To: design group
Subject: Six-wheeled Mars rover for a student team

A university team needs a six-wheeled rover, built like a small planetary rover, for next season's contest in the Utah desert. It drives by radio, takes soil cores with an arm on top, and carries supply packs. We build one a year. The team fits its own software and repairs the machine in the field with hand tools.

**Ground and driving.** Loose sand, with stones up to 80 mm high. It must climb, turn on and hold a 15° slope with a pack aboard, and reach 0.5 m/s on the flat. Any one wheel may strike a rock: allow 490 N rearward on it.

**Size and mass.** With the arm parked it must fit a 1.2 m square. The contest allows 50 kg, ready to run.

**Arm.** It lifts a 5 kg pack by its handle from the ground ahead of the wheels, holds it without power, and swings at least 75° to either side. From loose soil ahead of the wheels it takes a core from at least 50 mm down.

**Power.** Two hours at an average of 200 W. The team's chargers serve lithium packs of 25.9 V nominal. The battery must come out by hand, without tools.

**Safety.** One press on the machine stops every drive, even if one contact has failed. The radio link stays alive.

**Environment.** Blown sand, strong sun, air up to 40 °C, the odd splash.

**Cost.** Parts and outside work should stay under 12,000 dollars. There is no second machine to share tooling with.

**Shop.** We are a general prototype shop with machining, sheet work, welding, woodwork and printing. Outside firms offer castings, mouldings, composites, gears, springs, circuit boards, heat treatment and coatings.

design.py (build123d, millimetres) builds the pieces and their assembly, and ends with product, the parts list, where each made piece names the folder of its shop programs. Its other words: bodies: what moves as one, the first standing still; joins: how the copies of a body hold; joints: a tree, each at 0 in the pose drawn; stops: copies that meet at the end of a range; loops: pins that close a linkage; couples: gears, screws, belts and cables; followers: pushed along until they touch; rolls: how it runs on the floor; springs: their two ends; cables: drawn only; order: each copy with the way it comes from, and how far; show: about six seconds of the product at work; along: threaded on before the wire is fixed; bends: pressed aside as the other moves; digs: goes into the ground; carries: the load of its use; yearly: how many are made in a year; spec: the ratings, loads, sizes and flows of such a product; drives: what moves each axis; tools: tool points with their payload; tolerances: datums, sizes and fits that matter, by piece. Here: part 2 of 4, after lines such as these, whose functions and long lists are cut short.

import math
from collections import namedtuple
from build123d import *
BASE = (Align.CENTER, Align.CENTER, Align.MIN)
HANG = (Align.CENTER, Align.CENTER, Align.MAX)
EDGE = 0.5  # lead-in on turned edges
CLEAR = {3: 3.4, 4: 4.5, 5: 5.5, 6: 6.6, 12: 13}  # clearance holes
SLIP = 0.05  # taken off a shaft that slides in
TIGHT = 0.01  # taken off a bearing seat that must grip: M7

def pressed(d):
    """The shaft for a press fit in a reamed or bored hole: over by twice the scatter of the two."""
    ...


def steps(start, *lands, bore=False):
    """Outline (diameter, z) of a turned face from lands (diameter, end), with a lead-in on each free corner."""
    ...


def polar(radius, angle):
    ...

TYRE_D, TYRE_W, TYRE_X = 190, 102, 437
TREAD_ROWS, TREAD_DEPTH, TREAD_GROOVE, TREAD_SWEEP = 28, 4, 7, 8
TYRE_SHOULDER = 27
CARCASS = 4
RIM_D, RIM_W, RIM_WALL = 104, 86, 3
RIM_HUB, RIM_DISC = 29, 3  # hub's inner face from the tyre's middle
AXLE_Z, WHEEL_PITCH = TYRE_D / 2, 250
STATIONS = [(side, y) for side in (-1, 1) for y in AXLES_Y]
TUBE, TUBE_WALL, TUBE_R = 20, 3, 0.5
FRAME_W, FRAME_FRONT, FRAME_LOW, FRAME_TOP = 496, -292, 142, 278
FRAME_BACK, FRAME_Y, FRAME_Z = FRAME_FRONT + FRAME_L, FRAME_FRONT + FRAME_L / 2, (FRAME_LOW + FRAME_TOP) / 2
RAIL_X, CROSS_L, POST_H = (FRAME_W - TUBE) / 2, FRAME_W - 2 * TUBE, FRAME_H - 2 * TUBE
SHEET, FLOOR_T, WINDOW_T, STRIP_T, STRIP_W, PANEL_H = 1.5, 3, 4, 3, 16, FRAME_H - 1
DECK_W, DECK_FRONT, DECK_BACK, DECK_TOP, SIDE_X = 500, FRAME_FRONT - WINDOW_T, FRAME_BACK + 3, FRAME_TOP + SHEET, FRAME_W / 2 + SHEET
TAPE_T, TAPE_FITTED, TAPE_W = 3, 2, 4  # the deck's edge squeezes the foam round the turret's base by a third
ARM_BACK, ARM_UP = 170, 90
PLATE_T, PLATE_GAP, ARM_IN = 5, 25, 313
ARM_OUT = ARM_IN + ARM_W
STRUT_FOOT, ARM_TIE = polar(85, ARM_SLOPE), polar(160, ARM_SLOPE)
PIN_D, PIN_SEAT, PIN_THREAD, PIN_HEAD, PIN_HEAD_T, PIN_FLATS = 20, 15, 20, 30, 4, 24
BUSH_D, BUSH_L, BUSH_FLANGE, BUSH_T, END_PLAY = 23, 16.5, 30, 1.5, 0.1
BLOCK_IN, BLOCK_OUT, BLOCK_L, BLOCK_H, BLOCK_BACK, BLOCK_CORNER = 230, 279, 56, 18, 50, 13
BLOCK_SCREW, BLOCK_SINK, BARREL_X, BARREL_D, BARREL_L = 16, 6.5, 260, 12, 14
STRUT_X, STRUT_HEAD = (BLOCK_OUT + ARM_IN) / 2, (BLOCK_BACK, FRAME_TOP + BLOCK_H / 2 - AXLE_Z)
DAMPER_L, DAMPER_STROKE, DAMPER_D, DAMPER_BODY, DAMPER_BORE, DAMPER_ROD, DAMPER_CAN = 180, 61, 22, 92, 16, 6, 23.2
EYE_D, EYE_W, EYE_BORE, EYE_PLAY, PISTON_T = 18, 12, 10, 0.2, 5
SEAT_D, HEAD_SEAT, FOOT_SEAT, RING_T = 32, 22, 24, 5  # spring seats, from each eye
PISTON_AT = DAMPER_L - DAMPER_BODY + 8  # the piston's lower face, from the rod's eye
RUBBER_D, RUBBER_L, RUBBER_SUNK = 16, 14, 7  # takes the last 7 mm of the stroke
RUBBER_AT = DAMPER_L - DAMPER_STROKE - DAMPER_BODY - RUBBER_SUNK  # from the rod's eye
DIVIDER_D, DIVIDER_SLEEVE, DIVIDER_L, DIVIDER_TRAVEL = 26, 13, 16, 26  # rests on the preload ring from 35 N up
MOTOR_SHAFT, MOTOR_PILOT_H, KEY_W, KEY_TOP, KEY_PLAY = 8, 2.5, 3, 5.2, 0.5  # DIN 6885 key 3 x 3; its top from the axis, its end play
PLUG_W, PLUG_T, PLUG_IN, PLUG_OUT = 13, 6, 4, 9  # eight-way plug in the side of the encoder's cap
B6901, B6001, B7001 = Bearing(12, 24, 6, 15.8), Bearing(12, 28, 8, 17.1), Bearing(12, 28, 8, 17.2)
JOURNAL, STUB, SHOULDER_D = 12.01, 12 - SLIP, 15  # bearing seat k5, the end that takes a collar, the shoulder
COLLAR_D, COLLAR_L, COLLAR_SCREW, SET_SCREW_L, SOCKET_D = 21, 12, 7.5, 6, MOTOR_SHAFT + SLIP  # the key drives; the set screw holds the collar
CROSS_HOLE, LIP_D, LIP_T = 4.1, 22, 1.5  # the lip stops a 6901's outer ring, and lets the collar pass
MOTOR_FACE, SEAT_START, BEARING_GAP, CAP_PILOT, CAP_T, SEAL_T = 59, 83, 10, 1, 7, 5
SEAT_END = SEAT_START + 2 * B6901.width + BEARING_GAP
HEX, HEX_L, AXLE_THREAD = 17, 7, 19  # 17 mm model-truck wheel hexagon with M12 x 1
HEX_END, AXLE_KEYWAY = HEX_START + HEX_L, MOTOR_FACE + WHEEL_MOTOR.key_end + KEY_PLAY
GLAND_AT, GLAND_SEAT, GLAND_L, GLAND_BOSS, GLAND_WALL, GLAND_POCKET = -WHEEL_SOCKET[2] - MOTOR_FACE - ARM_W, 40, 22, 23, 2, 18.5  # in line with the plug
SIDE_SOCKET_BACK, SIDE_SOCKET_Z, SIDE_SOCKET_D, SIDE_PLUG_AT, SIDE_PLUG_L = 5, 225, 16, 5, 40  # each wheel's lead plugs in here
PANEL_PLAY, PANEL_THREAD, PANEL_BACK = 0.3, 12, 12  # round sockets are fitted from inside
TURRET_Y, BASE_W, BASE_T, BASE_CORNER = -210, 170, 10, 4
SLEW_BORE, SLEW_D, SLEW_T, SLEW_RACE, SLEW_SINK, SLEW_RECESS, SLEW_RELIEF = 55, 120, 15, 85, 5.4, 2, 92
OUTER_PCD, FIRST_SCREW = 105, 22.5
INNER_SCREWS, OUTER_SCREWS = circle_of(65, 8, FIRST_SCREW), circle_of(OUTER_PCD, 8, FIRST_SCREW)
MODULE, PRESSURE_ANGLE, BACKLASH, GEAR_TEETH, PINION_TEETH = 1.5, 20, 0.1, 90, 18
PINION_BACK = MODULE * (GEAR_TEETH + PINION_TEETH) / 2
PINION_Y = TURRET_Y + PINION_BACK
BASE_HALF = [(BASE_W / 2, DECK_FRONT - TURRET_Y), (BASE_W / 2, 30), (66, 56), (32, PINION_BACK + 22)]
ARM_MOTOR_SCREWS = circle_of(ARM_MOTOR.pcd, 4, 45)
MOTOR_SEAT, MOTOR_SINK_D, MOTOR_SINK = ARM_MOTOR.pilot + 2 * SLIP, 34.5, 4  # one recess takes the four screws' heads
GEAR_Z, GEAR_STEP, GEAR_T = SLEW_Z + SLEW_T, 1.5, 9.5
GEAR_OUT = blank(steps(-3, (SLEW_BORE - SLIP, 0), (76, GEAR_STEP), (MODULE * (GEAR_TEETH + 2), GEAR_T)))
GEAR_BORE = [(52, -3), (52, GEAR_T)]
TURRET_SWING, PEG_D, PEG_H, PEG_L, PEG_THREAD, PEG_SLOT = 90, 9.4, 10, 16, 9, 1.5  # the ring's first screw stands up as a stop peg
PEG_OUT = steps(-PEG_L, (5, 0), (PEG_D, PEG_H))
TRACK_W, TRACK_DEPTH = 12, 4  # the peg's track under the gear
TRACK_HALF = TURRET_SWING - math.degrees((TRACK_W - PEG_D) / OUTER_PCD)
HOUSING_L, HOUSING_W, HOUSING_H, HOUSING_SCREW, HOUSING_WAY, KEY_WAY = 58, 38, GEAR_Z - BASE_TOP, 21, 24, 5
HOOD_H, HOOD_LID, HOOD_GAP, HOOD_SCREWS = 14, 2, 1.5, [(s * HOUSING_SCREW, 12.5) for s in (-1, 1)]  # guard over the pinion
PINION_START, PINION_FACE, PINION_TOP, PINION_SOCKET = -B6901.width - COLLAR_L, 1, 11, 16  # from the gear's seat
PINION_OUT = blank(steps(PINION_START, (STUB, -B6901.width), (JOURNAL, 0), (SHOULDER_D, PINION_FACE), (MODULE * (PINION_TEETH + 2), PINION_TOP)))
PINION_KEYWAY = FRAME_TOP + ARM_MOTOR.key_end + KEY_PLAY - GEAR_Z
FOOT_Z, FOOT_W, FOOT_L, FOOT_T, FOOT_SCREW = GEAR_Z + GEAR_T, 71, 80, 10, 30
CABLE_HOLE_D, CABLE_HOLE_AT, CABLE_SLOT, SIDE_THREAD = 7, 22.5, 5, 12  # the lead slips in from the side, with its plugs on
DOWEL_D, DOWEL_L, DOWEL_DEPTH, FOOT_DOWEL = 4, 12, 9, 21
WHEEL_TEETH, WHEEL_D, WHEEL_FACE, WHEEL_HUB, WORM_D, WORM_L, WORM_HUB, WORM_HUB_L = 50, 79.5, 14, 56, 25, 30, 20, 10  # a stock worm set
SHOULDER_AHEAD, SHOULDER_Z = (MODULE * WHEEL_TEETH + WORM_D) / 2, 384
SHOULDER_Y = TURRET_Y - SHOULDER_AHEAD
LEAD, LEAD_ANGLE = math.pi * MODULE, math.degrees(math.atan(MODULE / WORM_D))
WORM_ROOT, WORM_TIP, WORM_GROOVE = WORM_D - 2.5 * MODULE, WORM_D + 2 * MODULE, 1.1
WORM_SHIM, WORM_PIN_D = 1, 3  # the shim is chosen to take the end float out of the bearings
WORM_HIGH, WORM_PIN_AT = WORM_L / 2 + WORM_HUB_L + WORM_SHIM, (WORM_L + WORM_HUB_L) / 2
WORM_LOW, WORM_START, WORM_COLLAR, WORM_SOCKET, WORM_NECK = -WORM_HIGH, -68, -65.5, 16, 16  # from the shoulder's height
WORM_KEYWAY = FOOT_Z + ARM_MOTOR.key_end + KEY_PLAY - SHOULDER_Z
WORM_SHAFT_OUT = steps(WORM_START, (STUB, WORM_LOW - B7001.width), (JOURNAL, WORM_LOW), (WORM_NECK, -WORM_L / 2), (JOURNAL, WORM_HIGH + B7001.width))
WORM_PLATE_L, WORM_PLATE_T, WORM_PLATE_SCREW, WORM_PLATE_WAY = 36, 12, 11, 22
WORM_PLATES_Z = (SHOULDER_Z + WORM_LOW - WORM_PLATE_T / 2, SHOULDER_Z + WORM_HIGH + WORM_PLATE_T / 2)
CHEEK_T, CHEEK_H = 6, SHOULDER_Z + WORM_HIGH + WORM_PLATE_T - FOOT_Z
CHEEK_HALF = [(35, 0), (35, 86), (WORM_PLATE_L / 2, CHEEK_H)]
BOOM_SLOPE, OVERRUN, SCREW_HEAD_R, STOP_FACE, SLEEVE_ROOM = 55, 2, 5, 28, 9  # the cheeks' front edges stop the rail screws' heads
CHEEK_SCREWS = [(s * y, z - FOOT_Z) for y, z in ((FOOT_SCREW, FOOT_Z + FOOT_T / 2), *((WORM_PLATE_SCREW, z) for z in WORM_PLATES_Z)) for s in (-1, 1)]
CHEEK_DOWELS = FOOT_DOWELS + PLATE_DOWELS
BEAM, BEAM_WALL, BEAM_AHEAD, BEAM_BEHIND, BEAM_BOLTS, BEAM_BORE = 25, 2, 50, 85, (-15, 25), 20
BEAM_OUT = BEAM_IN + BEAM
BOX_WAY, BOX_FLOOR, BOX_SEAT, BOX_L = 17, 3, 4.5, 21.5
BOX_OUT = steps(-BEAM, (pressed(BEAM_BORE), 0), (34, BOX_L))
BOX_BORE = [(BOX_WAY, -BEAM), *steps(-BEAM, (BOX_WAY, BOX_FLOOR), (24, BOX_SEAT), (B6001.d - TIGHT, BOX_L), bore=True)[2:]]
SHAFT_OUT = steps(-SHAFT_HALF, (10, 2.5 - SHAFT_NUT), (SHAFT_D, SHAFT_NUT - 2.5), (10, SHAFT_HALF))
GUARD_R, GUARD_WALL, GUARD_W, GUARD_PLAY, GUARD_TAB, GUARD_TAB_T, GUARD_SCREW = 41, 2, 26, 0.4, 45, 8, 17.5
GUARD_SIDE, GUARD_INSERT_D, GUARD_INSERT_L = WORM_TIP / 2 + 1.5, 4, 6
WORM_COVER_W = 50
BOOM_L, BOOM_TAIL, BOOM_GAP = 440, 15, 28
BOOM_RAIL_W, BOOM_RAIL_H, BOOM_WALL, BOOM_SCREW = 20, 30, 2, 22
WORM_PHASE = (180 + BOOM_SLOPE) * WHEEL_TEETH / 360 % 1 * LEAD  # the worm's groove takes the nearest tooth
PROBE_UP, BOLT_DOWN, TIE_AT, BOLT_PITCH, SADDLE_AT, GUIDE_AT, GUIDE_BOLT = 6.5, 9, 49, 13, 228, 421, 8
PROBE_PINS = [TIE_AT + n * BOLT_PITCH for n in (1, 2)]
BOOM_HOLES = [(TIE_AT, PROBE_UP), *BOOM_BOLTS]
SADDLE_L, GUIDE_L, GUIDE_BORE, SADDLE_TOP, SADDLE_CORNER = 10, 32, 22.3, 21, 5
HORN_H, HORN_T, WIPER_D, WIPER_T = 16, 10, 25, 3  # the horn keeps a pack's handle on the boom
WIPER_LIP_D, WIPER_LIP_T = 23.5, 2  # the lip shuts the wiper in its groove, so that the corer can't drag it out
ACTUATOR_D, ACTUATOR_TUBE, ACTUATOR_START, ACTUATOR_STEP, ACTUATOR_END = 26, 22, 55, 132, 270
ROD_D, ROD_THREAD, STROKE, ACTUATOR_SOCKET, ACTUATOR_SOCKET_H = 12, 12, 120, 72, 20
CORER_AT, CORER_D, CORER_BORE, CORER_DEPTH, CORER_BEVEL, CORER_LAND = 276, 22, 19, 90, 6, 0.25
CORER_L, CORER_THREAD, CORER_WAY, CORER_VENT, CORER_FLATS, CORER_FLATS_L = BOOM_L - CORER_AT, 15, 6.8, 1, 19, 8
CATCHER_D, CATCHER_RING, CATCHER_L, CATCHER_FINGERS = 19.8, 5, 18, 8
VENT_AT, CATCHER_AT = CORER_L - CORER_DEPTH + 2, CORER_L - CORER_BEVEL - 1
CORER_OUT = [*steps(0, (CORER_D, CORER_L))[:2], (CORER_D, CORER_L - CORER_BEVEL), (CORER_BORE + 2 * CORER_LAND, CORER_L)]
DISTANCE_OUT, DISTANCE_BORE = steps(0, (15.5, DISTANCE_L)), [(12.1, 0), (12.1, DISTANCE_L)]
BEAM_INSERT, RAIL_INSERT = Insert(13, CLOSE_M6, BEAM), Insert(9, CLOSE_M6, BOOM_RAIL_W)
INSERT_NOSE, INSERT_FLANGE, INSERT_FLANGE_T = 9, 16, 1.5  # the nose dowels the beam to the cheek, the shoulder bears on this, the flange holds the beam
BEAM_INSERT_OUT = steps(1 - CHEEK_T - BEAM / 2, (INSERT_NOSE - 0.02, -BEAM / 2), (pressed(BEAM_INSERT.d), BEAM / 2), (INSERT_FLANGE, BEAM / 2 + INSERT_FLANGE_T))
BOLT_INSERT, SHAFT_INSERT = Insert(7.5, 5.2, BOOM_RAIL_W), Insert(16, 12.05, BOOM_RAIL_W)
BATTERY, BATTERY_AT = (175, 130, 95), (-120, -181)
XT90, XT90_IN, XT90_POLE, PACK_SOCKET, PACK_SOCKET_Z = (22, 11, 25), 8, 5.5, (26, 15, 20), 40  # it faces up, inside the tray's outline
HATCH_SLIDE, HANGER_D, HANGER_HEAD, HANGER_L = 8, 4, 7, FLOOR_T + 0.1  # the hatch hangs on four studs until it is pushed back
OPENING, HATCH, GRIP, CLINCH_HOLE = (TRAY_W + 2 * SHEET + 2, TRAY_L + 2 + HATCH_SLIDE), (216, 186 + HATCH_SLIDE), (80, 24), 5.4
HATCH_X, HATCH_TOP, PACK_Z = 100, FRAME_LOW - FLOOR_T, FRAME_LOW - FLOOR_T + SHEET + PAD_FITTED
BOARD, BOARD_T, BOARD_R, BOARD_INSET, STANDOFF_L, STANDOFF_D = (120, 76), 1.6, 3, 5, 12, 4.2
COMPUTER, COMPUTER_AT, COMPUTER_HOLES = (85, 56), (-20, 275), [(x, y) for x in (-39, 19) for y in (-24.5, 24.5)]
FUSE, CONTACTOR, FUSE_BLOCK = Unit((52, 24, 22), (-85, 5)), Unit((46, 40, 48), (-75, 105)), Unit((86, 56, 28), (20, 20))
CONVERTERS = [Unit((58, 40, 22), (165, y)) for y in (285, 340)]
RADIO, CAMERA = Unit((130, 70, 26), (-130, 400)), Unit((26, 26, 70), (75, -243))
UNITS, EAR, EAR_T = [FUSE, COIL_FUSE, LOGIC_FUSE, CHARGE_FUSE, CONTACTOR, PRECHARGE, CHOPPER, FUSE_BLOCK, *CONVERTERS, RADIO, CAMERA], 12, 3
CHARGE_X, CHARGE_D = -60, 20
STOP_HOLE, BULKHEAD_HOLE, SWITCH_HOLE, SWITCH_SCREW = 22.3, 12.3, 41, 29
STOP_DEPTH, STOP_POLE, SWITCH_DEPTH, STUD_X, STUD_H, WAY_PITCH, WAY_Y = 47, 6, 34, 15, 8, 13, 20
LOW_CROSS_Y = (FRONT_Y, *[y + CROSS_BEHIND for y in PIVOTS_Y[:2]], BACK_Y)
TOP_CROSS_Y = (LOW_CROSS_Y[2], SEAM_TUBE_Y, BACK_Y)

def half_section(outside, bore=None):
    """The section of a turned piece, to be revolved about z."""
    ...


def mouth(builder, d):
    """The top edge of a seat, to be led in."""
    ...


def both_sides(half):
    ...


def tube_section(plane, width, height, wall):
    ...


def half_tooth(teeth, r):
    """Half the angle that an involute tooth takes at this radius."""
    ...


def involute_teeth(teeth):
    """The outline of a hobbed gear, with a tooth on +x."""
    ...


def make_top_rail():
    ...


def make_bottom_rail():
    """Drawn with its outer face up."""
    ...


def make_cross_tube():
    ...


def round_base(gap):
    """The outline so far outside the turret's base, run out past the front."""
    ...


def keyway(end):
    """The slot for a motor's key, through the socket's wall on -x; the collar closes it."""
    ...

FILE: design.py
def make_pinion_guard():  # keeps fingers out of the mesh
    with BuildPart() as guard:
        with BuildSketch():
            RectangleRounded(HOUSING_L, HOUSING_W, 5)
        extrude(amount=HOOD_H)
        with BuildSketch():
            Circle(MODULE * (PINION_TEETH + 2) / 2 + HOOD_GAP)
            SlotCenterToCenter(2 * HOUSING_SCREW, 9)  # room for the housing's screws
            with Locations((0, -PINION_BACK)):
                Circle(MODULE * (GEAR_TEETH + 2) / 2 + HOOD_GAP)
        extrude(amount=HOOD_H - HOOD_LID, mode=Mode.SUBTRACT)
        with Locations(*HOOD_SCREWS):
            Hole(CLEAR[3] / 2)
    return guard.part


def make_stop_peg():
    with BuildPart() as peg:
        revolve(half_section(PEG_OUT), Axis.Z)
        with Locations((0, 0, PEG_H)):
            Box(2 * PEG_D, PEG_SLOT, PEG_SLOT, align=HANG, mode=Mode.SUBTRACT)
    return peg.part


def make_turret_pinion():
    with BuildPart() as pinion:
        revolve(half_section([p for p in PINION_OUT if p[0] <= SHOULDER_D]), Axis.Z)
        extrude(involute_teeth(PINION_TEETH).moved(Pos(0, 0, PINION_FACE)), PINION_TOP - PINION_FACE, dir=(0, 0, 1))
        with Locations((0, 0, PINION_START)):
            Cylinder(SOCKET_D / 2, PINION_SOCKET, align=BASE, mode=Mode.SUBTRACT)
        with Locations(Location((0, 0, PINION_START + COLLAR_SCREW), (0, 90, 0))):
            Cylinder(CROSS_HOLE / 2, COLLAR_L, align=BASE, mode=Mode.SUBTRACT)
        extrude(keyway(PINION_KEYWAY), -STUB, mode=Mode.SUBTRACT)
    return pinion.part


def make_turret_gear():
    with BuildPart() as gear:
        revolve(half_section([p for p in GEAR_OUT if p[0] < SLEW_RACE]), Axis.Z)
        extrude(involute_teeth(GEAR_TEETH).moved(Pos(0, 0, GEAR_STEP)), GEAR_T - GEAR_STEP, dir=(0, 0, 1))
        Hole(GEAR_BORE[0][0] / 2)
        with BuildSketch(Plane.XY.offset(GEAR_STEP)):
            with BuildLine() as track:
                CenterArc((0, 0), OUTER_PCD / 2, FIRST_SCREW - TRACK_HALF, 2 * TRACK_HALF)
            SlotArc(track.wire(), TRACK_W)
        extrude(amount=TRACK_DEPTH, mode=Mode.SUBTRACT)
        with Locations(*INNER_SCREWS):
            Hole(CLEAR[5] / 2)
    return gear.part


def make_turret_foot():
    with BuildPart() as foot:
        with BuildSketch():
            RectangleRounded(FOOT_W, FOOT_L, 3)
        extrude(amount=FOOT_T)
        with Locations((0, 0, FOOT_T)):
            CounterBoreHole(MOTOR_SEAT / 2, MOTOR_SINK_D / 2, MOTOR_SINK)
        with Locations(*ARM_MOTOR_SCREWS):
            Hole(CLEAR[3] / 2)
        with Locations(*INNER_SCREWS):
            Hole(CLEAR[5] / 2)
        with Locations((0, CABLE_HOLE_AT)):
            Hole(CABLE_HOLE_D / 2)
        with Locations((0, (CABLE_HOLE_AT + FOOT_L / 2) / 2)):
            Box(CABLE_SLOT, FOOT_L / 2 - CABLE_HOLE_AT, FOOT_T, align=BASE, mode=Mode.SUBTRACT)
        with Locations(*[Location((a * FOOT_W / 2, b * FOOT_DOWEL, FOOT_T / 2), (0, -a * 90, 0)) for a in (-1, 1) for b in (-1, 1)]):
            Cylinder(DOWEL_D / 2, DOWEL_DEPTH, align=BASE, mode=Mode.SUBTRACT)
        with Locations(*[Location((a * FOOT_W / 2, b * FOOT_SCREW, FOOT_T / 2), (0, -a * 90, 0)) for a in (-1, 1) for b in (-1, 1)]):
            Cylinder(2.5, SIDE_THREAD, align=BASE, mode=Mode.SUBTRACT)  # M5
            Cylinder(2.1, SIDE_THREAD + 3, align=BASE, mode=Mode.SUBTRACT)
    return foot.part


def make_turret_cheek():
    """x runs to the rear from the turret's axis."""
    axis, high, low = Vector(-SHOULDER_AHEAD, SHOULDER_Z - FOOT_Z), 90 - OVERRUN, 180 + BOOM_SLOPE + OVERRUN
    stop = lambda angle, side, along: tuple(axis + polar(along, angle) + polar(SCREW_HEAD_R, angle + 90 * side))[:2]
    front = both_sides(CHEEK_HALF)
    with BuildPart() as cheek:
        with BuildSketch() as outline:
            Polygon(*front[:4], stop(high, -1, STOP_FACE), stop(high, -1, 3), stop(low, 1, 3), stop(low, 1, STOP_FACE), (front[-1][0], 15), front[-1], align=None)
            with Locations(axis):
                Circle(SLEEVE_ROOM, mode=Mode.SUBTRACT)
            fillet(outline.vertices(), 3)
        extrude(amount=CHEEK_T)
        with Locations(*CHEEK_SCREWS):
            Hole(CLEAR[5] / 2)
        with Locations(*CHEEK_DOWELS):
            Hole(DOWEL_D / 2)
        with Locations(*[(y, SHOULDER_Z - FOOT_Z) for y in BEAM_BOLTS]):
            Hole(INSERT_NOSE / 2)
    return cheek.part


def make_worm_plate():
    """The bearing's seat opens at z = 0."""
    with BuildPart() as plate:
        with BuildSketch():
            RectangleRounded(FOOT_W, WORM_PLATE_L, 1)
        extrude(amount=-WORM_PLATE_T)
        CounterBoreHole(WORM_PLATE_WAY / 2, (B7001.d - TIGHT) / 2, B7001.width)
        chamfer(mouth(plate, B7001.d - TIGHT), EDGE)
        with Locations(*[Location((a * FOOT_W / 2, b * WORM_PLATE_SCREW, -WORM_PLATE_T / 2), (0, -a * 90, 0)) for a in (-1, 1) for b in (-1, 1)]):
            Cylinder(2.5, SIDE_THREAD - 1, align=BASE, mode=Mode.SUBTRACT)  # M5
            Cylinder(2.1, SIDE_THREAD + 1, align=BASE, mode=Mode.SUBTRACT)
        with Locations(*[Location((a * FOOT_W / 2, 0, -WORM_PLATE_T / 2), (0, -a * 90, 0)) for a in (-1, 1)]):
            Cylinder(DOWEL_D / 2, DOWEL_DEPTH, align=BASE, mode=Mode.SUBTRACT)
        with Locations(*[Location((a * GUARD_SCREW, 0, -WORM_PLATE_T / 2), (90, 0, 0)) for a in (-1, 1)]):
            Hole(CLEAR[3] / 2)
    return plate.part


def make_worm_cover():
    span = WORM_PLATES_Z[1] - WORM_PLATES_Z[0]
    with BuildPart() as cover:
        with BuildSketch():
            RectangleRounded(WORM_COVER_W, span + WORM_PLATE_T, 2)
            with GridLocations(2 * GUARD_SCREW, span, 2, 2):
                Circle(CLEAR[3] / 2, mode=Mode.SUBTRACT)
        extrude(amount=SHEET)
    return cover.part


def make_worm_shaft():
    with BuildPart() as shaft:
        revolve(half_section(WORM_SHAFT_OUT), Axis.Z)
        with Locations((0, 0, WORM_START)):
            Cylinder(SOCKET_D / 2, WORM_SOCKET, align=BASE, mode=Mode.SUBTRACT)
        with Locations(Location((0, 0, WORM_COLLAR + COLLAR_SCREW), (0, 90, 0))):
            Cylinder(CROSS_HOLE / 2, COLLAR_L, align=BASE, mode=Mode.SUBTRACT)
        extrude(keyway(WORM_KEYWAY), -STUB, mode=Mode.SUBTRACT)
        with Locations(Location((0, 0, WORM_PIN_AT), (0, 90, 0))):
            Hole(WORM_PIN_D / 2)
    return shaft.part


def make_worm_guard():
    """One of two like halves that shut in wheel and worm. About the shoulder's axis: x to the rear, y up."""
    face, back, outer = SHOULDER_AHEAD - WORM_PLATE_L / 2, SHOULDER_AHEAD + WORM_PLATE_L / 2, GUARD_R + GUARD_WALL
    screw, corner = WORM_HIGH + WORM_PLATE_T / 2, (Align.MAX, Align.CENTER, Align.MIN)
    with BuildPart() as guard:
        Cylinder(outer, GUARD_W / 2, align=BASE)
        split(bisect_by=Plane.YZ.offset(face), keep=Keep.BOTTOM)
        with Locations((face, 0)):
            Box(GUARD_WALL, 2 * screw, GUARD_SIDE + GUARD_WALL, align=corner)
        with Locations((face, screw), (face, -screw)):
            Box(GUARD_TAB_T, WORM_PLATE_T, GUARD_TAB / 2, align=corner)
        with Locations((back - GUARD_PLAY, 0, GUARD_SIDE)):
            Box(WORM_PLATE_L, 2 * (WORM_HIGH - GUARD_PLAY), GUARD_WALL, align=corner)  # beside the worm, between its plates
        Cylinder(GUARD_R, GUARD_W / 2 - GUARD_WALL, align=BASE, mode=Mode.SUBTRACT)
        Cylinder(WHEEL_HUB / 2 + GUARD_PLAY, GUARD_W / 2, align=BASE, mode=Mode.SUBTRACT)
        with Locations(*[Location((face - GUARD_TAB_T, s * screw, GUARD_SCREW), (0, -90, 0)) for s in (-1, 1)]):
            CounterBoreHole(CLEAR[3] / 2, GUARD_INSERT_D / 2, GUARD_INSERT_L, GUARD_TAB_T)
    return guard.part


def make_shoulder_beam():
    """x runs to the rear from the shoulder's axis, which is z."""
    with BuildPart() as beam:
        extrude(tube_section(Plane.YZ.offset(-BEAM_AHEAD), BEAM, BEAM, BEAM_WALL), BEAM_AHEAD + BEAM_BEHIND)
        Hole(BEAM_BORE / 2)
        with Locations(*[(SHOULDER_AHEAD + y, 0) for y in BEAM_BOLTS]):
            Hole(BEAM_INSERT.d / 2)
    return beam.part


def make_shoulder_housing():
    with BuildPart() as housing:
        revolve(half_section(BOX_OUT, BOX_BORE), Axis.Z)
    return housing.part


def make_shoulder_sleeve():
    with BuildPart() as sleeve:
        revolve(half_section(DISTANCE_OUT, DISTANCE_BORE), Axis.Z)
    return sleeve.part


def make_shoulder_shaft():
    """Cut from quenched and tempered bar."""
    with BuildPart() as shaft:
        revolve(half_section(SHAFT_OUT), Axis.Z)
    return shaft.part


# ---------------------------------------------------------------- boom


def make_boom_rail():
    with BuildPart() as rail:
        extrude(tube_section(Plane.YZ.offset(-BOOM_TAIL), BOOM_RAIL_H, BOOM_RAIL_W, BOOM_WALL), BOOM_TAIL + BOOM_L)
        Hole(SHAFT_INSERT.d / 2)
        with Locations((BOOM_SCREW, 0)):
            Hole(RAIL_INSERT.d / 2)
        with Locations(*BOOM_HOLES):
            Hole(BOLT_INSERT.d / 2)
    return rail.part


def insert_outline(size):
    d, half = pressed(size.d), size.length / 2
    return [(d - 0.4, -half), (d, EDGE - half), (d, half - EDGE), (d - 0.4, half)]


def tube_insert(size):
    with BuildPart() as sleeve:
        revolve(half_section(insert_outline(size)), Axis.Z)
        Hole(size.bore / 2)
    return sleeve.part


def make_beam_insert():
    with BuildPart() as sleeve:
        revolve(half_section(BEAM_INSERT_OUT), Axis.Z)
        Hole(BEAM_INSERT.bore / 2)
    return sleeve.part


def make_rail_insert():
    return tube_insert(RAIL_INSERT)


def make_bolt_insert():
    return tube_insert(BOLT_INSERT)


def make_shaft_insert():
    return tube_insert(SHAFT_INSERT)


def boom_block(length):
    """A block between the rails; z lies along the boom."""
    with BuildPart() as block:
        with BuildSketch() as section:
            with Locations((0, (SADDLE_TOP - BOOM_RAIL_H / 2) / 2)):
                Rectangle(BOOM_GAP, SADDLE_TOP + BOOM_RAIL_H / 2)
            fillet(section.vertices().group_by(Axis.Y)[-1], SADDLE_CORNER)
        extrude(amount=length / 2, both=True)
    return block.part


def make_boom_tie():
    with BuildPart() as tie:
        add(boom_block(SADDLE_L))
        with Locations(Location((0, PROBE_UP, 0), (0, 90, 0))):
            Hole(2.5)  # M5
    return tie.part


def probe_block(length, bore, bolt=0):
    with BuildPart() as block:
        add(boom_block(length))
        with Locations((0, PROBE_UP)):
            Hole(bore / 2)
        chamfer(mouth(block, bore), EDGE)
        with Locations(Location((0, -BOLT_DOWN, bolt), (0, 90, 0))):
            Hole(CLEAR[5] / 2)
    return block.part


def make_actuator_saddle():
    return probe_block(SADDLE_L, ACTUATOR_TUBE)


def make_corer_guide():
    """z runs back from the tip."""
    with BuildPart() as guide:
        add(probe_block(GUIDE_L, GUIDE_BORE, -GUIDE_BOLT))
        with BuildSketch(Plane.XY.offset(-GUIDE_L / 2)) as horn:
            Rectangle(BOOM_GAP, SADDLE_TOP + HORN_H, align=(Align.CENTER, Align.MIN))
            fillet(horn.vertices().group_by(Axis.Y)[-1], 2 * SADDLE_CORNER)
            with Locations((0, PROBE_UP)):
                Circle(GUIDE_BORE / 2, mode=Mode.SUBTRACT)
        extrude(amount=HORN_T)
        with Locations((0, PROBE_UP, -GUIDE_L / 2)):
            Cylinder(WIPER_LIP_D / 2, WIPER_LIP_T, align=BASE, mode=Mode.SUBTRACT)
        with Locations((0, PROBE_UP, WIPER_LIP_T - GUIDE_L / 2)):
            Cylinder(WIPER_D / 2, WIPER_T, align=BASE, mode=Mode.SUBTRACT)
    return guide.part


def make_soil_corer():
    with BuildPart() as corer:
        revolve(half_section(CORER_OUT), Axis.Z)
        with Locations((0, 0, CORER_L)):
            Cylinder(CORER_BORE / 2, CORER_DEPTH, align=HANG, mode=Mode.SUBTRACT)
        with Locations((0, 0, CORER_L - CORER_DEPTH)):
            Cone(0.1, CORER_BORE / 2, 0.3 * CORER_BORE, align=HANG, mode=Mode.SUBTRACT)
        Cylinder(4, CORER_THREAD, align=BASE, mode=Mode.SUBTRACT)  # M8
        Hole(CORER_WAY / 2)  # unscrewed, the tube pours sand out here, or takes a rod that pushes a core out
        with Locations((0, 0, CATCHER_AT)):
            Cylinder(CATCHER_D / 2, CATCHER_RING, align=HANG, mode=Mode.SUBTRACT)
        with Locations(Location((0, 0, VENT_AT), (0, 90, 0))):
            Cylinder(CORER_VENT / 2, CORER_D, align=BASE, mode=Mode.SUBTRACT)  # lets the air out
        with Locations(*[(s * (CORER_FLATS + CORER_D) / 2, 0, 0) for s in (-1, 1)]):
            Box(CORER_D, CORER_D, CORER_FLATS_L, align=BASE, mode=Mode.SUBTRACT)  # spanner flats
    return corer.part


# ---------------------------------------------------------------- bought parts


def cap_screw(d, length):  # ISO 4762
    head, key = {3: (5.5, 2.5), 4: (7, 3), 5: (8.5, 4), 6: (10, 5), 12: (18, 10)}[d]
    with BuildPart() as screw:
        Cylinder(head / 2, d, align=BASE)
        chamfer(screw.edges().group_by(Axis.Z)[-1], d / 10)
        Cylinder(d / 2, length, align=HANG)
        with BuildSketch(Plane.XY.offset(d)):
            RegularPolygon(key / 2, 6, major_radius=False)
        extrude(amount=-0.55 * d, mode=Mode.SUBTRACT)
    return screw.part


def button_screw(d, length):  # ISO 7380
    head, key = {2.5: (4.7, 1.5), 3: (5.7, 2), 4: (7.6, 2.5), 6: (10.5, 4)}[d]
    with BuildPart() as screw:
        with BuildSketch(Plane.XZ):
            with BuildLine():
                Polyline((0.4 * d, 0.55 * d), (0, 0.55 * d), (0, -length), (d / 2, -length), (d / 2, 0), (head / 2, 0), (head / 2, 0.08 * d))
                RadiusArc((head / 2, 0.08 * d), (0.4 * d, 0.55 * d), -1.1 * d)
            make_face()
        revolve(axis=Axis.Z)
        with BuildSketch(Plane.XY.offset(0.55 * d)):
            RegularPolygon(key / 2, 6, major_radius=False)
        extrude(amount=-0.33 * d, mode=Mode.SUBTRACT)
    return screw.part


def set_screw(d, length):  # ISO 4026
    with BuildPart() as screw:
        Cylinder(d / 2, length, align=HANG)
        chamfer(screw.edges().group_by(Axis.Z)[0], 0.12 * d)
        with BuildSketch():
            RegularPolygon(d / 4, 6, major_radius=False)
        extrude(amount=-d / 2, mode=Mode.SUBTRACT)
    return screw.part


def nut(d, thin=False):  # ISO 7040, or ISO 4035 if thin
    flats, body, height = {4: (7, 3.2, 5), 5: (8, 4.7, 6.2), 6: (10, 5.2, 7), 10: (16, 8.4, 11.4), 12: (18, 10.8, 14.4)}[d]
    with BuildPart() as part:
        with BuildSketch():
            RegularPolygon(flats / 2, 6, major_radius=False)
        extrude(amount=d / 2 if thin else body)
        if not thin:
            Cylinder(0.47 * flats, height, align=BASE)
            fillet(part.edges().group_by(Axis.Z)[-1], 0.1 * d)
        Hole(d / 2)
    return part.part


def make_beam_nut():  # DIN 6923 M6; the teeth under its flange are left off
    flats, height, flange, rim = 10, 6, 14.2, 1.1
    with BuildPart() as part:
        with BuildSketch():
            RegularPolygon(flats / 2, 6, major_radius=False)
        extrude(amount=height)
        revolve(half_section([(flange, 0), (flange, rim), (flats - 1, 2 * rim)]), Axis.Z)
        Hole(3)
    return part.part


def ring(bore, outside, height):
    with BuildPart() as part:
        Cylinder(outside / 2, height, align=BASE)
        Hole(bore / 2)
    return part.part


def inner_ring(bearing):
    return ring(bearing.bore, bearing.inner, bearing.width)


def outer_ring(bearing):
    return ring(bearing.inner + 0.6, bearing.d, bearing.width)


def make_clinch_nut():
    with BuildPart() as part:
        Cylinder(3.95, 2, align=BASE)
        Cylinder(CLINCH_HOLE / 2, 0.9, align=HANG)
        Hole(2)
    return part.part


def make_guard_insert():
    with BuildPart() as insert:
        Cylinder(GUARD_INSERT_D / 2, GUARD_INSERT_L, align=HANG)
        Hole(1.5)
    return insert.part


def make_hatch_stud():  # DIN 923
    with BuildPart() as stud:
        revolve(half_section(steps(-4.5, (3, 0), (HANGER_D, HANGER_L), (HANGER_HEAD, HANGER_L + 1.8))), Axis.Z)
        with Locations((0, 0, HANGER_L + 1.8)):
            Box(HANGER_HEAD, 0.8, 0.9, align=HANG, mode=Mode.SUBTRACT)
    return stud.part


def make_hatch_screw():  # DIN 653
    with BuildPart() as screw:
        revolve(half_section(steps(-10, (4, 0), (16, 3.5))), Axis.Z)
        with PolarLocations(8, 24):
            Box(0.6, 0.6, 3.5, rotation=(0, 0, 45), align=BASE, mode=Mode.SUBTRACT)  # knurl
    return screw.part


def make_dowel():  # ISO 2338
    with BuildPart() as dowel:
        Cylinder(DOWEL_D / 2, DOWEL_L, align=BASE)
        chamfer(dowel.edges().filter_by(GeomType.CIRCLE), 0.4)
    return dowel.part


def make_barrel_nut():
    with BuildPart() as part:
        Cylinder(BARREL_D / 2 - 0.1, BARREL_L)
        with Locations((0, 0, BARREL_L / 2)):
            Box(BARREL_D, 1.2, 1.5, align=HANG, mode=Mode.SUBTRACT)
        with Locations(Rot(0, 90, 0)):
            Hole(3)
    return part.part


def make_pivot_bush():
    with BuildPart() as bush:
        Cylinder(BUSH_D / 2, BUSH_L - BUSH_T, align=HANG)
        chamfer(bush.edges().group_by(Axis.Z)[0], 0.7)
        Cylinder(BUSH_FLANGE / 2, BUSH_T, align=BASE)
        Hole(PIN_D / 2)
    return bush.part

def make_axle_seal():
    with BuildPart() as seal:
        lip = [(19, 0), (SHOULDER_D, 1), (SHOULDER_D, 1.6), (17, 2.5), (17, SEAL_T)]
        revolve(half_section([(B6901.d, 0), (B6901.d, SEAL_T)], lip), Axis.Z)
    return seal.part


def make_cable_bush():  # rubber, slit along one side, its wall squeezed by 15 %
    with BuildPart() as bush:
        Cylinder(CABLE_HOLE_D / 2 + 0.15, FOOT_T, align=HANG)
        Cylinder(CABLE_HOLE_D / 2 + 1, 1, align=BASE)
        Hole(2.6)
    return bush.part


def make_cable_gland():
    with BuildPart() as gland:
        with Locations((0, 0, 5.5)):
            Cylinder(8.35, GLAND_L - 5.5, align=BASE)
        fillet(gland.edges().group_by(Axis.Z)[-1], 2.3)
        with Locations((0, 0, -8)):
            Cylinder(6, 14, align=BASE)
        with BuildSketch():
            RegularPolygon(7.5, 6, major_radius=False)
        extrude(amount=3.5)
        Hole(3.1)
    return gland.part


def panel_socket(d):
    """The panel's back lies on z = 0, the plug comes from +z."""
    with BuildPart() as shell:
        revolve(half_section(steps(-PANEL_BACK, (d, -2.5), (d + 4, 0), (d, PANEL_THREAD))), Axis.Z)
        with Locations((0, 0, PANEL_THREAD)):
            Cylinder(d / 2 - 1.5, PANEL_THREAD - 1, align=HANG, mode=Mode.SUBTRACT)
    return shell.part


def panel_nut(d):
    with BuildPart() as part:
        with BuildSketch():
            RegularPolygon(d / 2 + 1.5, 6, major_radius=False)
        extrude(amount=2.5)
        Hole(d / 2)
    return part.part


def screw_on(d, *rear):
    """A plug or cap whose ring screws over a panel socket."""
    with BuildPart() as part:
        revolve(half_section(steps(0, (d + 3, PANEL_THREAD), *rear)), Axis.Z)
        Cylinder(d / 2, PANEL_THREAD - SIDE_PLUG_AT, align=BASE, mode=Mode.SUBTRACT)
    return part.part


def make_deck_seal():
    with BuildPart() as seal:
        with BuildSketch():
            add(round_base(TAPE_T))
            add(round_base(0), mode=Mode.SUBTRACT)
            split(bisect_by=Plane.XZ.offset(-BASE_HALF[0][1] - BASE_CORNER), keep=Keep.BOTTOM)
        extrude(amount=TAPE_W)
    return seal.part


def make_worm():  # single start, right-handed
    rise = WORM_TIP / 2 + 0.5 - WORM_ROOT / 2
    mouth = WORM_GROOVE / 2 + rise * math.tan(math.radians(PRESSURE_ANGLE))
    with BuildPart() as turn:
        with BuildSketch(Plane.XZ):
            Polygon((WORM_ROOT / 2, -WORM_GROOVE / 2), (WORM_ROOT / 2 + rise, -mouth), (WORM_ROOT / 2 + rise, mouth), (WORM_ROOT / 2, WORM_GROOVE / 2), align=None)
        sweep(path=Wire([Edge.make_helix(LEAD, LEAD, WORM_D / 2)]), is_frenet=True)
    with BuildPart() as worm:
        revolve(half_section(steps(-WORM_L / 2, (WORM_TIP, WORM_L / 2), (WORM_HUB, WORM_L / 2 + WORM_HUB_L))), Axis.Z)
        for k in range(-5, 3):
            add(turn.part.moved(Pos(0, 0, k * LEAD + WORM_PHASE)), mode=Mode.SUBTRACT)
        Hole(6)
        with Locations(Location((0, 0, WORM_PIN_AT), (0, 90, 0))):
            Hole(WORM_PIN_D / 2)
    return worm.part


def make_worm_wheel():
    """The throat and each gap wrap round the worm, so that the teeth bear along their width."""
    root, tip = MODULE * (WHEEL_TEETH / 2 - 1.25), MODULE * (WHEEL_TEETH / 2 + 1.5)
    eased = ((root, 0), ((root + tip) / 2, 0.35), (tip, 0.25))
    flank = lambda side: [polar(r, side * (180 / WHEEL_TEETH - half_tooth(WHEEL_TEETH, r) + ease)) for r, ease in eased]
    with BuildPart() as gap:
        with BuildSketch():
            with BuildLine():
                for side in (-1, 1):
                    ThreePointArc(*flank(side))
                for end in (0, -1):
                    Line(flank(-1)[end], flank(1)[end])
            make_face()
        revolve(axis=Axis((SHOULDER_AHEAD, 0, 0), (0, 1, 0)))
    leaning = gap.part.rotate(Axis.X, -LEAD_ANGLE)
    with BuildPart() as wheel:
        revolve(half_section(steps(-BOOM_GAP / 2, (WHEEL_HUB, -WHEEL_FACE / 2), (WHEEL_D, WHEEL_FACE / 2), (WHEEL_HUB, BOOM_GAP / 2)), steps(-BOOM_GAP / 2, (12, BOOM_GAP / 2), bore=True)), Axis.Z)
        Torus(SHOULDER_AHEAD, WORM_D / 2 - MODULE, mode=Mode.SUBTRACT)
        with Locations((BOOM_SCREW, 0)):
            Hole(3)  # M6
        for k in range(WHEEL_TEETH):
            add(leaning.rotate(Axis.Z, (k + 0.5) * 360 / WHEEL_TEETH), mode=Mode.SUBTRACT)
    return wheel.part


def make_worm_pin():  # ISO 8752
    with BuildPart() as pin:
        Cylinder(WORM_PIN_D / 2, WORM_HUB)
        chamfer(pin.edges().filter_by(GeomType.CIRCLE), 0.3)
        Hole(WORM_PIN_D / 2 - 0.6)
        with Locations((0, -WORM_PIN_D / 2)):
            Box(0.36, WORM_PIN_D, WORM_HUB, mode=Mode.SUBTRACT)
    return pin.part


def make_corer_wiper():
    with BuildPart() as wiper:
        lip = [(CORER_D + 0.6, 0), (CORER_D - 0.2, WIPER_T / 2), (CORER_D + 0.6, WIPER_T)]
        revolve(half_section([(WIPER_D + 0.2, 0), (WIPER_D + 0.2, WIPER_T)], lip), Axis.Z)
    return wiper.part


def make_core_catcher():
    """z runs up the tube. The soil bends the fingers aside on its way in, and they close under it."""
    wall = (CATCHER_D - CORER_BORE) / 2
    with BuildPart() as basket:
        outside = [(CATCHER_D, 0), (CATCHER_D, CATCHER_RING), (CORER_BORE - 0.2, CATCHER_RING), (3, CATCHER_L)]
        inside = [(CORER_BORE, 0), (CORER_BORE, CATCHER_RING - 1), (CORER_BORE - 0.2 - 2 * wall, CATCHER_RING), (3 - 2 * wall, CATCHER_L)]
        revolve(half_section(outside, inside), Axis.Z)
        with Locations((0, 0, CATCHER_RING)), PolarLocations(CATCHER_D / 4, CATCHER_FINGERS):
            Box(CATCHER_D / 2, 0.2, CATCHER_L, align=BASE, mode=Mode.SUBTRACT)
    return basket.part


def gearbox(m):
    with BuildPart() as box:
        Cylinder(m.d / 2, m.gear, align=HANG)
        chamfer(box.edges(), 0.4)
        with BuildSketch(Plane.XY.offset(-m.deep - 1), Plane.XY.offset(2 - m.gear)):
            Circle(m.d / 2)
            Circle(m.d / 2 - 0.4, mode=Mode.SUBTRACT)
        extrude(amount=0.5, mode=Mode.SUBTRACT)  # joints of front cover, ring gear and motor flange
        Cylinder(m.pilot / 2, MOTOR_PILOT_H, align=BASE)
        with PolarLocations(m.pcd / 2, 4, 45):
            Cylinder(m.screw / 2, m.deep, align=HANG, mode=Mode.SUBTRACT)
        Cylinder(MOTOR_SHAFT / 2 + 0.1, 2 * m.deep, mode=Mode.SUBTRACT)
    return box.part


def motor_can(m):
    d, end = m.d - 0.2, -m.gear - m.can
    with BuildPart() as motor:
        with Locations((0, 0, end)):
            Cylinder(d / 2, m.can, align=BASE)
        fillet(motor.edges().group_by(Axis.Z)[0], 0.03 * d)
        with Locations((0, 0, end + 0.45 * m.can)):
            Cylinder(d / 2 + 0.08, 0.6 * m.can)  # flux ring
        with Locations((0, 0, end)):
            Cylinder(d / 2 - 0.5, m.brake, align=HANG)  # power-off brake
            Cylinder(0.45 * m.d, m.brake + m.encoder, align=HANG)  # encoder under its cap
        with Locations(Location((0.45 * m.d, 0, end - m.brake - m.encoder / 2), (0, 90, 0))):
            Box(PLUG_T + 2, PLUG_W + 2, PLUG_IN + 2, align=HANG)  # eight-way socket
            Box(PLUG_T, PLUG_W, PLUG_IN, align=HANG, mode=Mode.SUBTRACT)
    return motor.part


def make_motor_plug():
    with BuildPart() as plug:
        Box(PLUG_W, PLUG_T, PLUG_IN, align=HANG)
        Box(PLUG_W + 1, PLUG_T + 1, PLUG_OUT, align=BASE)
    return plug.part


def motor_shaft(m):
    with BuildPart() as shaft:
        with Locations((0, 0, -m.deep)):
            Cylinder(MOTOR_SHAFT / 2, m.shaft + m.deep, align=BASE)
        chamfer(shaft.edges().group_by(Axis.Z)[-1], 0.4)
        with BuildSketch(Plane.YZ), Locations((0, m.key_end - m.key / 2)):
            SlotOverall(m.key, KEY_W - 0.02, rotation=90)
        extrude(amount=-KEY_TOP)
    return shaft.part


def tyre_section(inset, foot):
    """The tyre's section, so far inside the tread: crown, round shoulders, and flanks down to foot (radius, half width)."""
    r, w, round_ = TYRE_D / 2 - inset, TYRE_W / 2 - inset / 2, TYRE_SHOULDER - inset / 2
    with BuildSketch(Plane.XZ) as section:
        with BuildLine():
            for s in (-1, 1):
                Bezier((r, s * (w - round_)), (r, s * (w - 0.45 * round_)), (r - 0.45 * round_, s * w), (r - round_, s * w))
                Line((r - round_, s * w), (foot[0], s * foot[1]))
            Line((r, round_ - w), (r, w - round_))
            Line((foot[0], -foot[1]), foot)
        make_face()
    return section.sketch


def make_tyre():
    bead, span = RIM_W / 2 - RIM_WALL, TYRE_W + 6
    zigzag = [(TREAD_SWEEP * (k % 2 - 0.5), span * (k - 3) / 6) for k in range(7)]
    with BuildPart() as groove:
        with BuildSketch(Plane.YZ.offset(-RIM_D / 2)):
            Polygon(*[(y - TREAD_GROOVE / 2, z) for y, z in zigzag], *[(y + TREAD_GROOVE / 2, z) for y, z in zigzag[::-1]], align=None)
        extrude(amount=TYRE_D / 2, dir=(-1, 0, 0))
        revolve(tyre_section(TREAD_DEPTH, (RIM_D / 2 - 1, TYRE_W / 2 + 4)), Axis.Z, mode=Mode.SUBTRACT)
    with BuildPart() as tyre:
        revolve(tyre_section(0, (RIM_D / 2, bead - 0.5)), Axis.Z)
        add([groove.part.rotate(Axis.Z, (k + 0.5) * 360 / TREAD_ROWS) for k in range(TREAD_ROWS)], mode=Mode.SUBTRACT)
        add(make_tyre_foam(), mode=Mode.SUBTRACT)
        with Locations((0, 0, bead), Location((0, 0, -bead), (180, 0, 0))):
            Cylinder(RIM_D / 2 + RIM_WALL, TYRE_W, align=BASE, mode=Mode.SUBTRACT)  # where the rim's flange lies
    return tyre.part


def make_tyre_foam():
    with BuildPart() as foam:
        revolve(tyre_section(TREAD_DEPTH + CARCASS, (RIM_D / 2, RIM_W / 2 - RIM_WALL - 5)), Axis.Z)
    return foam.part


def make_rim():
    floor, inner = ARM_OUT + HEX_END - TYRE_X, RIM_D - 2 * RIM_WALL
    with BuildPart() as rim:
        flange = [(RIM_D + 6, -RIM_W / 2), (RIM_D + 6, RIM_WALL - RIM_W / 2), (RIM_D, RIM_WALL - RIM_W / 2)]
        revolve(half_section(flange + [(d, -z) for d, z in flange[::-1]], [(inner, -RIM_W / 2), (inner, RIM_W / 2)]), Axis.Z)
        with Locations((0, 0, floor + RIM_DISC)):
            Cylinder(inner / 2 + 1, RIM_DISC + 2, align=HANG)
            Cylinder(14, floor + RIM_DISC - RIM_HUB, align=HANG)
            with PolarLocations(32, 6):
                Cylinder(10, 2 * HEX_L, mode=Mode.SUBTRACT)
        with BuildSketch(Plane.XY.offset(floor)):
            RegularPolygon(HEX / 2 + SLIP, 6, major_radius=False)
        extrude(amount=-HEX_L, mode=Mode.SUBTRACT)
        Hole(6.1)
    return rim.part


def make_damper_body():
    """z runs from its eye toward the rod; the pin lies along x."""
    chamber = PISTON_AT + PISTON_T
    with BuildPart() as body:
        step = HEAD_SEAT + DIVIDER_L + DIVIDER_TRAVEL
        outside = [(EYE_W - 1, 6), (EYE_W - 1, 11), (DAMPER_D, 11), (DAMPER_D, step), (DAMPER_CAN, step), (DAMPER_CAN, DAMPER_BODY)]
        revolve(half_section(outside), Axis.Z)
        with Locations(Rot(0, 90, 0)):
            Cylinder(EYE_D / 2, EYE_W)
            Hole(EYE_BORE / 2)
        top = DAMPER_L - DAMPER_STROKE - chamber - 2
        with Locations((0, 0, top)):
            Cylinder(DAMPER_BORE / 2, DAMPER_L - PISTON_AT - top, align=BASE, mode=Mode.SUBTRACT)
            Cylinder(DAMPER_ROD / 2 + SLIP, DAMPER_BODY, align=BASE, mode=Mode.SUBTRACT)
    return body.part


def make_damper_rod():
    """z runs from its eye toward the piston; the spring's seat is a cup that holds the bump rubber."""
    cup, rim, floor = RUBBER_D + 4, RUBBER_AT + RUBBER_SUNK, RUBBER_AT
    with BuildPart() as rod:
        outside = [(EYE_W - 1, 6), (EYE_W - 1, floor - 7), (DAMPER_CAN, floor - 3), (SEAT_D, FOOT_SEAT - 3), (SEAT_D, FOOT_SEAT), (DAMPER_CAN, FOOT_SEAT), (DAMPER_CAN, rim), (cup, rim), (cup, floor),
                   (DAMPER_ROD, floor), (DAMPER_ROD, PISTON_AT), (DAMPER_BORE - 0.1, PISTON_AT), (DAMPER_BORE - 0.1, PISTON_AT + PISTON_T)]
        revolve(half_section(outside), Axis.Z)
        with Locations(Rot(0, 90, 0)):
            Cylinder(EYE_D / 2, EYE_W)
            Hole(EYE_BORE / 2)
    return rod.part


def make_bump_rubber():
    with BuildPart() as rubber:
        revolve(half_section([(RUBBER_D, 0), (RUBBER_D, RUBBER_SUNK), (RUBBER_D - 5, RUBBER_L)]), Axis.Z)
        Hole(DAMPER_ROD / 2)
    return rubber.part


def make_preload_ring():
    with BuildPart() as part:
        Cylinder(SEAT_D / 2, RING_T, align=HANG)
        Hole(DAMPER_D / 2)
        with PolarLocations(SEAT_D / 2, 8):
            Hole(1.2)  # for a hook spanner
    return part.part


def make_slewing_outer_ring():
    race, middle, roller = SLEW_RACE + 0.5, SLEW_T / 2, 4.25
    with BuildPart() as part:
        track = [(race, 0), (race, middle - roller), (race + 2 * roller, middle), (race, middle + roller), (race, SLEW_T)]
        revolve(half_section(steps(0, (SLEW_D, SLEW_T)), track), Axis.Z)
        with Locations(*[(x, y, SLEW_T) for x, y in OUTER_SCREWS]):
            CounterBoreHole(CLEAR[5] / 2, 4.75, SLEW_SINK)
    return part.part


def make_slewing_inner_ring():  # the rollers are drawn as one band on this ring
    race, middle, roller = SLEW_RACE - 0.5, SLEW_T / 2, 4.25
    with BuildPart() as part:
        rollers = [(race, 0), (race, middle - roller), (SLEW_RACE, middle - roller), (SLEW_RACE + 2 * roller, middle), (SLEW_RACE, middle + roller), (race, middle + roller), (race, SLEW_T)]
        revolve(half_section(rollers, steps(0, (SLEW_BORE, SLEW_T), bore=True)), Axis.Z)
        with Locations(*INNER_SCREWS):
            Hole(2.5)
    return part.part


def make_actuator_body():
    """z runs along the boom from the shoulder; its two bolts lie along x."""
    with BuildPart() as body:
        revolve(half_section(steps(ACTUATOR_START, (ACTUATOR_D, ACTUATOR_STEP - 6), (ACTUATOR_D + 1, ACTUATOR_STEP), (ACTUATOR_TUBE - 0.1, ACTUATOR_END))), Axis.Z)
        with Locations(Location((0, 0, ACTUATOR_SOCKET), (-90, 0, 0))):
            Cylinder(5, ACTUATOR_SOCKET_H, align=BASE)  # keyed socket
        with Locations(*[Location((0, 0, along), (0, 90, 0)) for along in PROBE_PINS]):
            Cylinder(6, BOOM_GAP)
            Hole(2.55)
        with Locations((0, 0, ACTUATOR_STEP)):
            Cylinder(ROD_D / 2 + SLIP, ACTUATOR_END, align=BASE, mode=Mode.SUBTRACT)
    return body.part


def make_actuator_rod():
    with BuildPart() as rod:
        revolve(half_section(steps(ACTUATOR_STEP, (ROD_D, CORER_AT), (8, CORER_AT + ROD_THREAD))), Axis.Z)
    return rod.part


def make_battery():
    with BuildPart() as pack:
        Box(*BATTERY, align=BASE)
        fillet(pack.edges().filter_by(Axis.X), 4)
        with Locations((0, (BATTERY[1] + PACK_SOCKET[1]) / 2, PACK_SOCKET_Z)):
            Box(*PACK_SOCKET, align=HANG)  # keyed socket
            Box(XT90[0] - 2, XT90[1] - 2, XT90_IN, align=HANG, mode=Mode.SUBTRACT)
    return pack.part


def make_battery_plug():
    with BuildPart() as plug:
        Box(*XT90, align=BASE)
        chamfer(plug.edges().filter_by(Axis.Z).group_by(Axis.X)[0], 2.5)
        Box(XT90[0] - 2, XT90[1] - 2, XT90_IN - 1, align=HANG)
    return plug.part


def eared_case(unit):
    with BuildPart() as case:
        Box(*unit.size, align=BASE)
        fillet(case.edges().filter_by(Axis.Z), 3)
        with BuildSketch():
            RectangleRounded(unit.size[0] + 2 * EAR, 14, 3)
        extrude(amount=EAR_T)
        with GridLocations(unit.size[0] + EAR, 0, 2, 1):
            Hole(CLEAR[3] / 2)
    return case.part


def fuse_holder(unit):
    with BuildPart() as holder:
        add(eared_case(unit))
        with Locations((0, 0, unit.size[2])):
            Box(18, 12, 6, align=BASE)  # the fuse
            with GridLocations(2 * STUD_X, 0, 2, 1):
                Cylinder(4, STUD_H, align=BASE)
    return holder.part


def make_contactor():
    with BuildPart() as contactor:
        add(eared_case(CONTACTOR))
        with Locations((0, 0, CONTACTOR.size[2])):
            with GridLocations(2 * STUD_X, 0, 2, 1):
                Cylinder(4, STUD_H, align=BASE)  # main contacts
            with GridLocations(0, 2 * STUD_X, 1, 2):
                Box(6, 2, STUD_H, align=BASE)  # coil
    return contactor.part


def studded_case(unit, studs):
    with BuildPart() as case:
        add(eared_case(unit))
        with Locations((0, 0, unit.size[2])), GridLocations(WAY_PITCH if studs > 2 else 2 * STUD_X, 0, studs, 1):
            Cylinder(3, STUD_H, align=BASE)
    return case.part


def make_fuse_block():
    with BuildPart() as block:
        add(eared_case(FUSE_BLOCK))
        with Locations((0, 0, FUSE_BLOCK.size[2])):
            with Locations((WAY_PITCH / 2, 0)), GridLocations(WAY_PITCH, 0, 5, 1):
                Box(5, 19, 10, align=BASE)  # blade fuses
            with GridLocations(WAY_PITCH, 2 * WAY_Y, 6, 2):
                Cylinder(3.5, STUD_H, align=BASE)  # plus at the rear, minus in front; the first pair is the feed
    return block.part


def make_converter():
    length, width, height = CONVERTERS[0].size
    with BuildPart() as converter:
        add(eared_case(CONVERTERS[0]))
        with Locations((0, 0, height)):
            with GridLocations(0, 6, 1, 6):
                Box(length, 3, 4, align=HANG, mode=Mode.SUBTRACT)  # fins
    return converter.part


def make_radio():
    with BuildPart() as radio:
        add(eared_case(RADIO))
        with Locations((0, -RADIO.size[1] / 2, RADIO.size[2] / 2)):
            with GridLocations(40, 0, 2, 1):
                Box(16, 4, 14)  # network and supply sockets
        with Locations((0, 0, RADIO.size[2])):
            Cylinder(4, STUD_H, align=BASE)  # aerial socket
    return radio.part


def make_camera():
    with BuildPart() as camera:
        add(eared_case(CAMERA))
        with Locations(Location((0, -CAMERA.size[1] / 2, CAMERA.size[2] - 13), (90, 0, 0))):
            Cylinder(8, 14, align=BASE)  # lens
    return camera.part


def make_computer():
    with BuildPart() as computer:
        with BuildSketch():
            RectangleRounded(*COMPUTER, 3)
            with Locations(*COMPUTER_HOLES):
                Circle(1.35, mode=Mode.SUBTRACT)
        extrude(amount=BOARD_T)
        with Locations((34, 0, BOARD_T)), GridLocations(0, 18, 1, 3):
            Box(20, 15, 15, align=BASE)  # network and USB sockets
        with Locations((-10, 24.5, BOARD_T)):
            Box(50, 5, 8, align=BASE)  # header
        with Locations((-12, 0, BOARD_T)):
            Box(15, 15, 7, align=BASE)  # processor under its sink
    return computer.part


def make_main_switch():
    with BuildPart() as switch:
        with BuildSketch():
            RectangleRounded(2 * SWITCH_SCREW + EAR, SWITCH_HOLE + 6, 8)
        extrude(amount=4)
        Cylinder(16, 14, align=BASE)
        Box(10, 36, 26, align=BASE)  # knob
        Cylinder(SWITCH_HOLE / 2 - 0.5, SWITCH_DEPTH, align=HANG)
        with Locations((0, 0, -SWITCH_DEPTH)), GridLocations(20, 0, 2, 1):
            Cylinder(4, STUD_H, align=HANG)
        with GridLocations(2 * SWITCH_SCREW, 0, 2, 1):
            Hole(CLEAR[4] / 2)
    return switch.part


def make_stop_button_body():
    with BuildPart() as body:
        Cylinder(14.75, 11, align=BASE)
        fillet(body.edges().group_by(Axis.Z)[-1], 1.2)
        Cylinder(11, 13, align=HANG)
    return body.part


def make_stop_button_head():
    with BuildPart() as head:
        with Locations((0, 0, 20)):
            Cylinder(20, 19, align=BASE)
        fillet(head.edges().group_by(Axis.Z)[-1], 9.5)
        fillet(head.edges().group_by(Axis.Z)[0], 1.5)
        with Locations((0, 0, 11)):
            Cylinder(9, 10, align=BASE)
    return head.part


def make_stop_button_nut():
    with BuildPart() as part:
        with Locations((0, 0, -2)):
            Cylinder(14.5, 6, align=HANG)
            with PolarLocations(14.5, 12):
                Cylinder(1.45, 6, align=HANG, mode=Mode.SUBTRACT)
        Hole(11)
    return part.part


def make_stop_button_contacts():
    with BuildPart() as contacts:
        with Locations((0, 0, -13)):
            Box(29.5, 29.5, 6, align=HANG)
            with GridLocations(2 * STOP_POLE, 0, 2, 1):
                Box(10, 38, STOP_DEPTH - 13, align=HANG)
    return contacts.part


def make_aerial():
    with BuildPart() as aerial:
        revolve(half_section([(12, -12), (12, 0), (22, 0), (22, 25), (14, 40), (12, 106), (8, 110)]), Axis.Z)
    return aerial.part


def make_receiver():
    with BuildPart() as receiver:
        Cylinder(27, 16, align=BASE)
        fillet(receiver.edges().group_by(Axis.Z)[-1], 9)
        Cylinder(6, 12, align=HANG)
    return receiver.part


# ---------------------------------------------------------------- places

X, Y, Z = Vector(1, 0, 0), Vector(0, 1, 0), Vector(0, 0, 1)
SIDES = (-1, 1)
SHOULDER = Vector(0, SHOULDER_Y, SHOULDER_Z)
ALONG, ACROSS = Vector(0, *polar(1, 180 + BOOM_SLOPE)), Vector(0, *polar(1, 90 + BOOM_SLOPE))
STRUT_DOWN = (Vector(0, *STRUT_FOOT) - Vector(0, *STRUT_HEAD)).normalized()
GLAND_WAY = Vector(0, *polar(1, 135))
PACK_PLUG = Vector(BATTERY_AT[0], BATTERY_AT[1] + (BATTERY[1] + PACK_SOCKET[1]) / 2, PACK_Z + PACK_SOCKET_Z)


def at(origin, z=Z, x=None):
    return Location(Plane(origin, x or (Y if abs(z.X) > 0.5 else X), z))


def station(side, y, out, offset=(0, 0)):
    """A point so far out from the middle, offset (back, up) from that wheel's axis."""
    return Vector(side * out, y + offset[0], AXLE_Z + offset[1])


def each(out, offsets=((0, 0),), way=1, x=Z):
    """Places at all six wheels, with z pointing outward, or inward if way is -1."""
    return [at(station(s, y, out, offset), X * s * way, x) for s, y in STATIONS for offset in offsets]


def boom(along, up=0, out=0):
    return SHOULDER + ALONG * along + ACROSS * up + X * out


def turret(x, y, z):
    return Vector(x, TURRET_Y + y, z)


def placed(piece, *places):
    return [place * piece for group in places for place in (group if isinstance(group, list) else [group])]


if __name__ == "__main__":
    PIVOT = [(ARM_BACK, ARM_UP)]
    bearing_places = [at(station(s, y, ARM_OUT + out), X * s) for s, y in STATIONS for out in (SEAT_START, SEAT_END - B6901.width)]
    bearing_places.append(Pos(0, PINION_Y, GEAR_Z - B6901.width))
    shoulder_bearing_places = [at(SHOULDER + X * s * (BEAM_OUT + BOX_SEAT), X * s) for s in SIDES]
    worm_bearing_places = [Pos(turret(0, 0, SHOULDER_Z + z)) for z in (WORM_LOW - B7001.width, WORM_HIGH)]
    collar_places = each(ARM_OUT + SEAT_START - COLLAR_L) + [at((0, PINION_Y, GEAR_Z + PINION_START), Z, Y), at(turret(0, 0, SHOULDER_Z + WORM_COLLAR), Z, -Y)]
    wheel_motor_places = [at(station(s, y, ARM_OUT + MOTOR_FACE), X * s, -Y * s) for s, y in STATIONS]
    arm_motor_places = [at((0, PINION_Y, FRAME_TOP), Z, Y), at(turret(0, 0, FOOT_Z), Z, -Y)]
    wheel_can_places, arm_can_places = each(ARM_OUT + MOTOR_FACE, x=GLAND_WAY), [Pos(place.position) for place in arm_motor_places]
    side_socket_places = each(SIDE_X - SHEET, [(SIDE_SOCKET_BACK, SIDE_SOCKET_Z - AXLE_Z)])
    charge_place, worm_place = at((CHARGE_X, FRAME_BACK, FRAME_Z), Y), at(turret(0, 0, SHOULDER_Z), Z, -Y)
    cover_gland_places = [at(station(s, y, ARM_IN - GLAND_AT) + GLAND_WAY * GLAND_SEAT, GLAND_WAY) for s, y in STATIONS]
    strut_places = [at(station(s, y, STRUT_X, STRUT_HEAD), STRUT_DOWN, X) for s, y in STATIONS]
    rod_places = [at(station(s, y, STRUT_X, STRUT_FOOT), -STRUT_DOWN, X) for s, y in STATIONS]
    eye_places = [place for pair in zip(each(BLOCK_OUT, [STRUT_HEAD]), each(ARM_IN, [STRUT_FOOT], -1)) for place in pair]
    panel_screw, short_screw, m6_nut = button_screw(3, 8), button_screw(3, 6), nut(6)
    cross_tube, standoff = make_cross_tube(), ring(3, STANDOFF_D, STANDOFF_L)
    assembly = Compound(children=[
        *placed(make_bottom_rail(), [at((s * RAIL_X, FRAME_Y, FRAME_LOW + TUBE / 2), -Z, Y) for s in SIDES]),  # Bottom rail
        *placed(make_top_rail(), [at((s * RAIL_X, FRAME_Y, FRAME_TOP - TUBE / 2), Z, Y) for s in SIDES]),  # Top rail
        *placed(cross_tube, [at((0, y, FRAME_LOW + TUBE / 2), -Z) for y in LOW_CROSS_Y], [Pos(0, y, FRAME_TOP - TUBE / 2) for y in TOP_CROSS_Y]),  # Cross tube
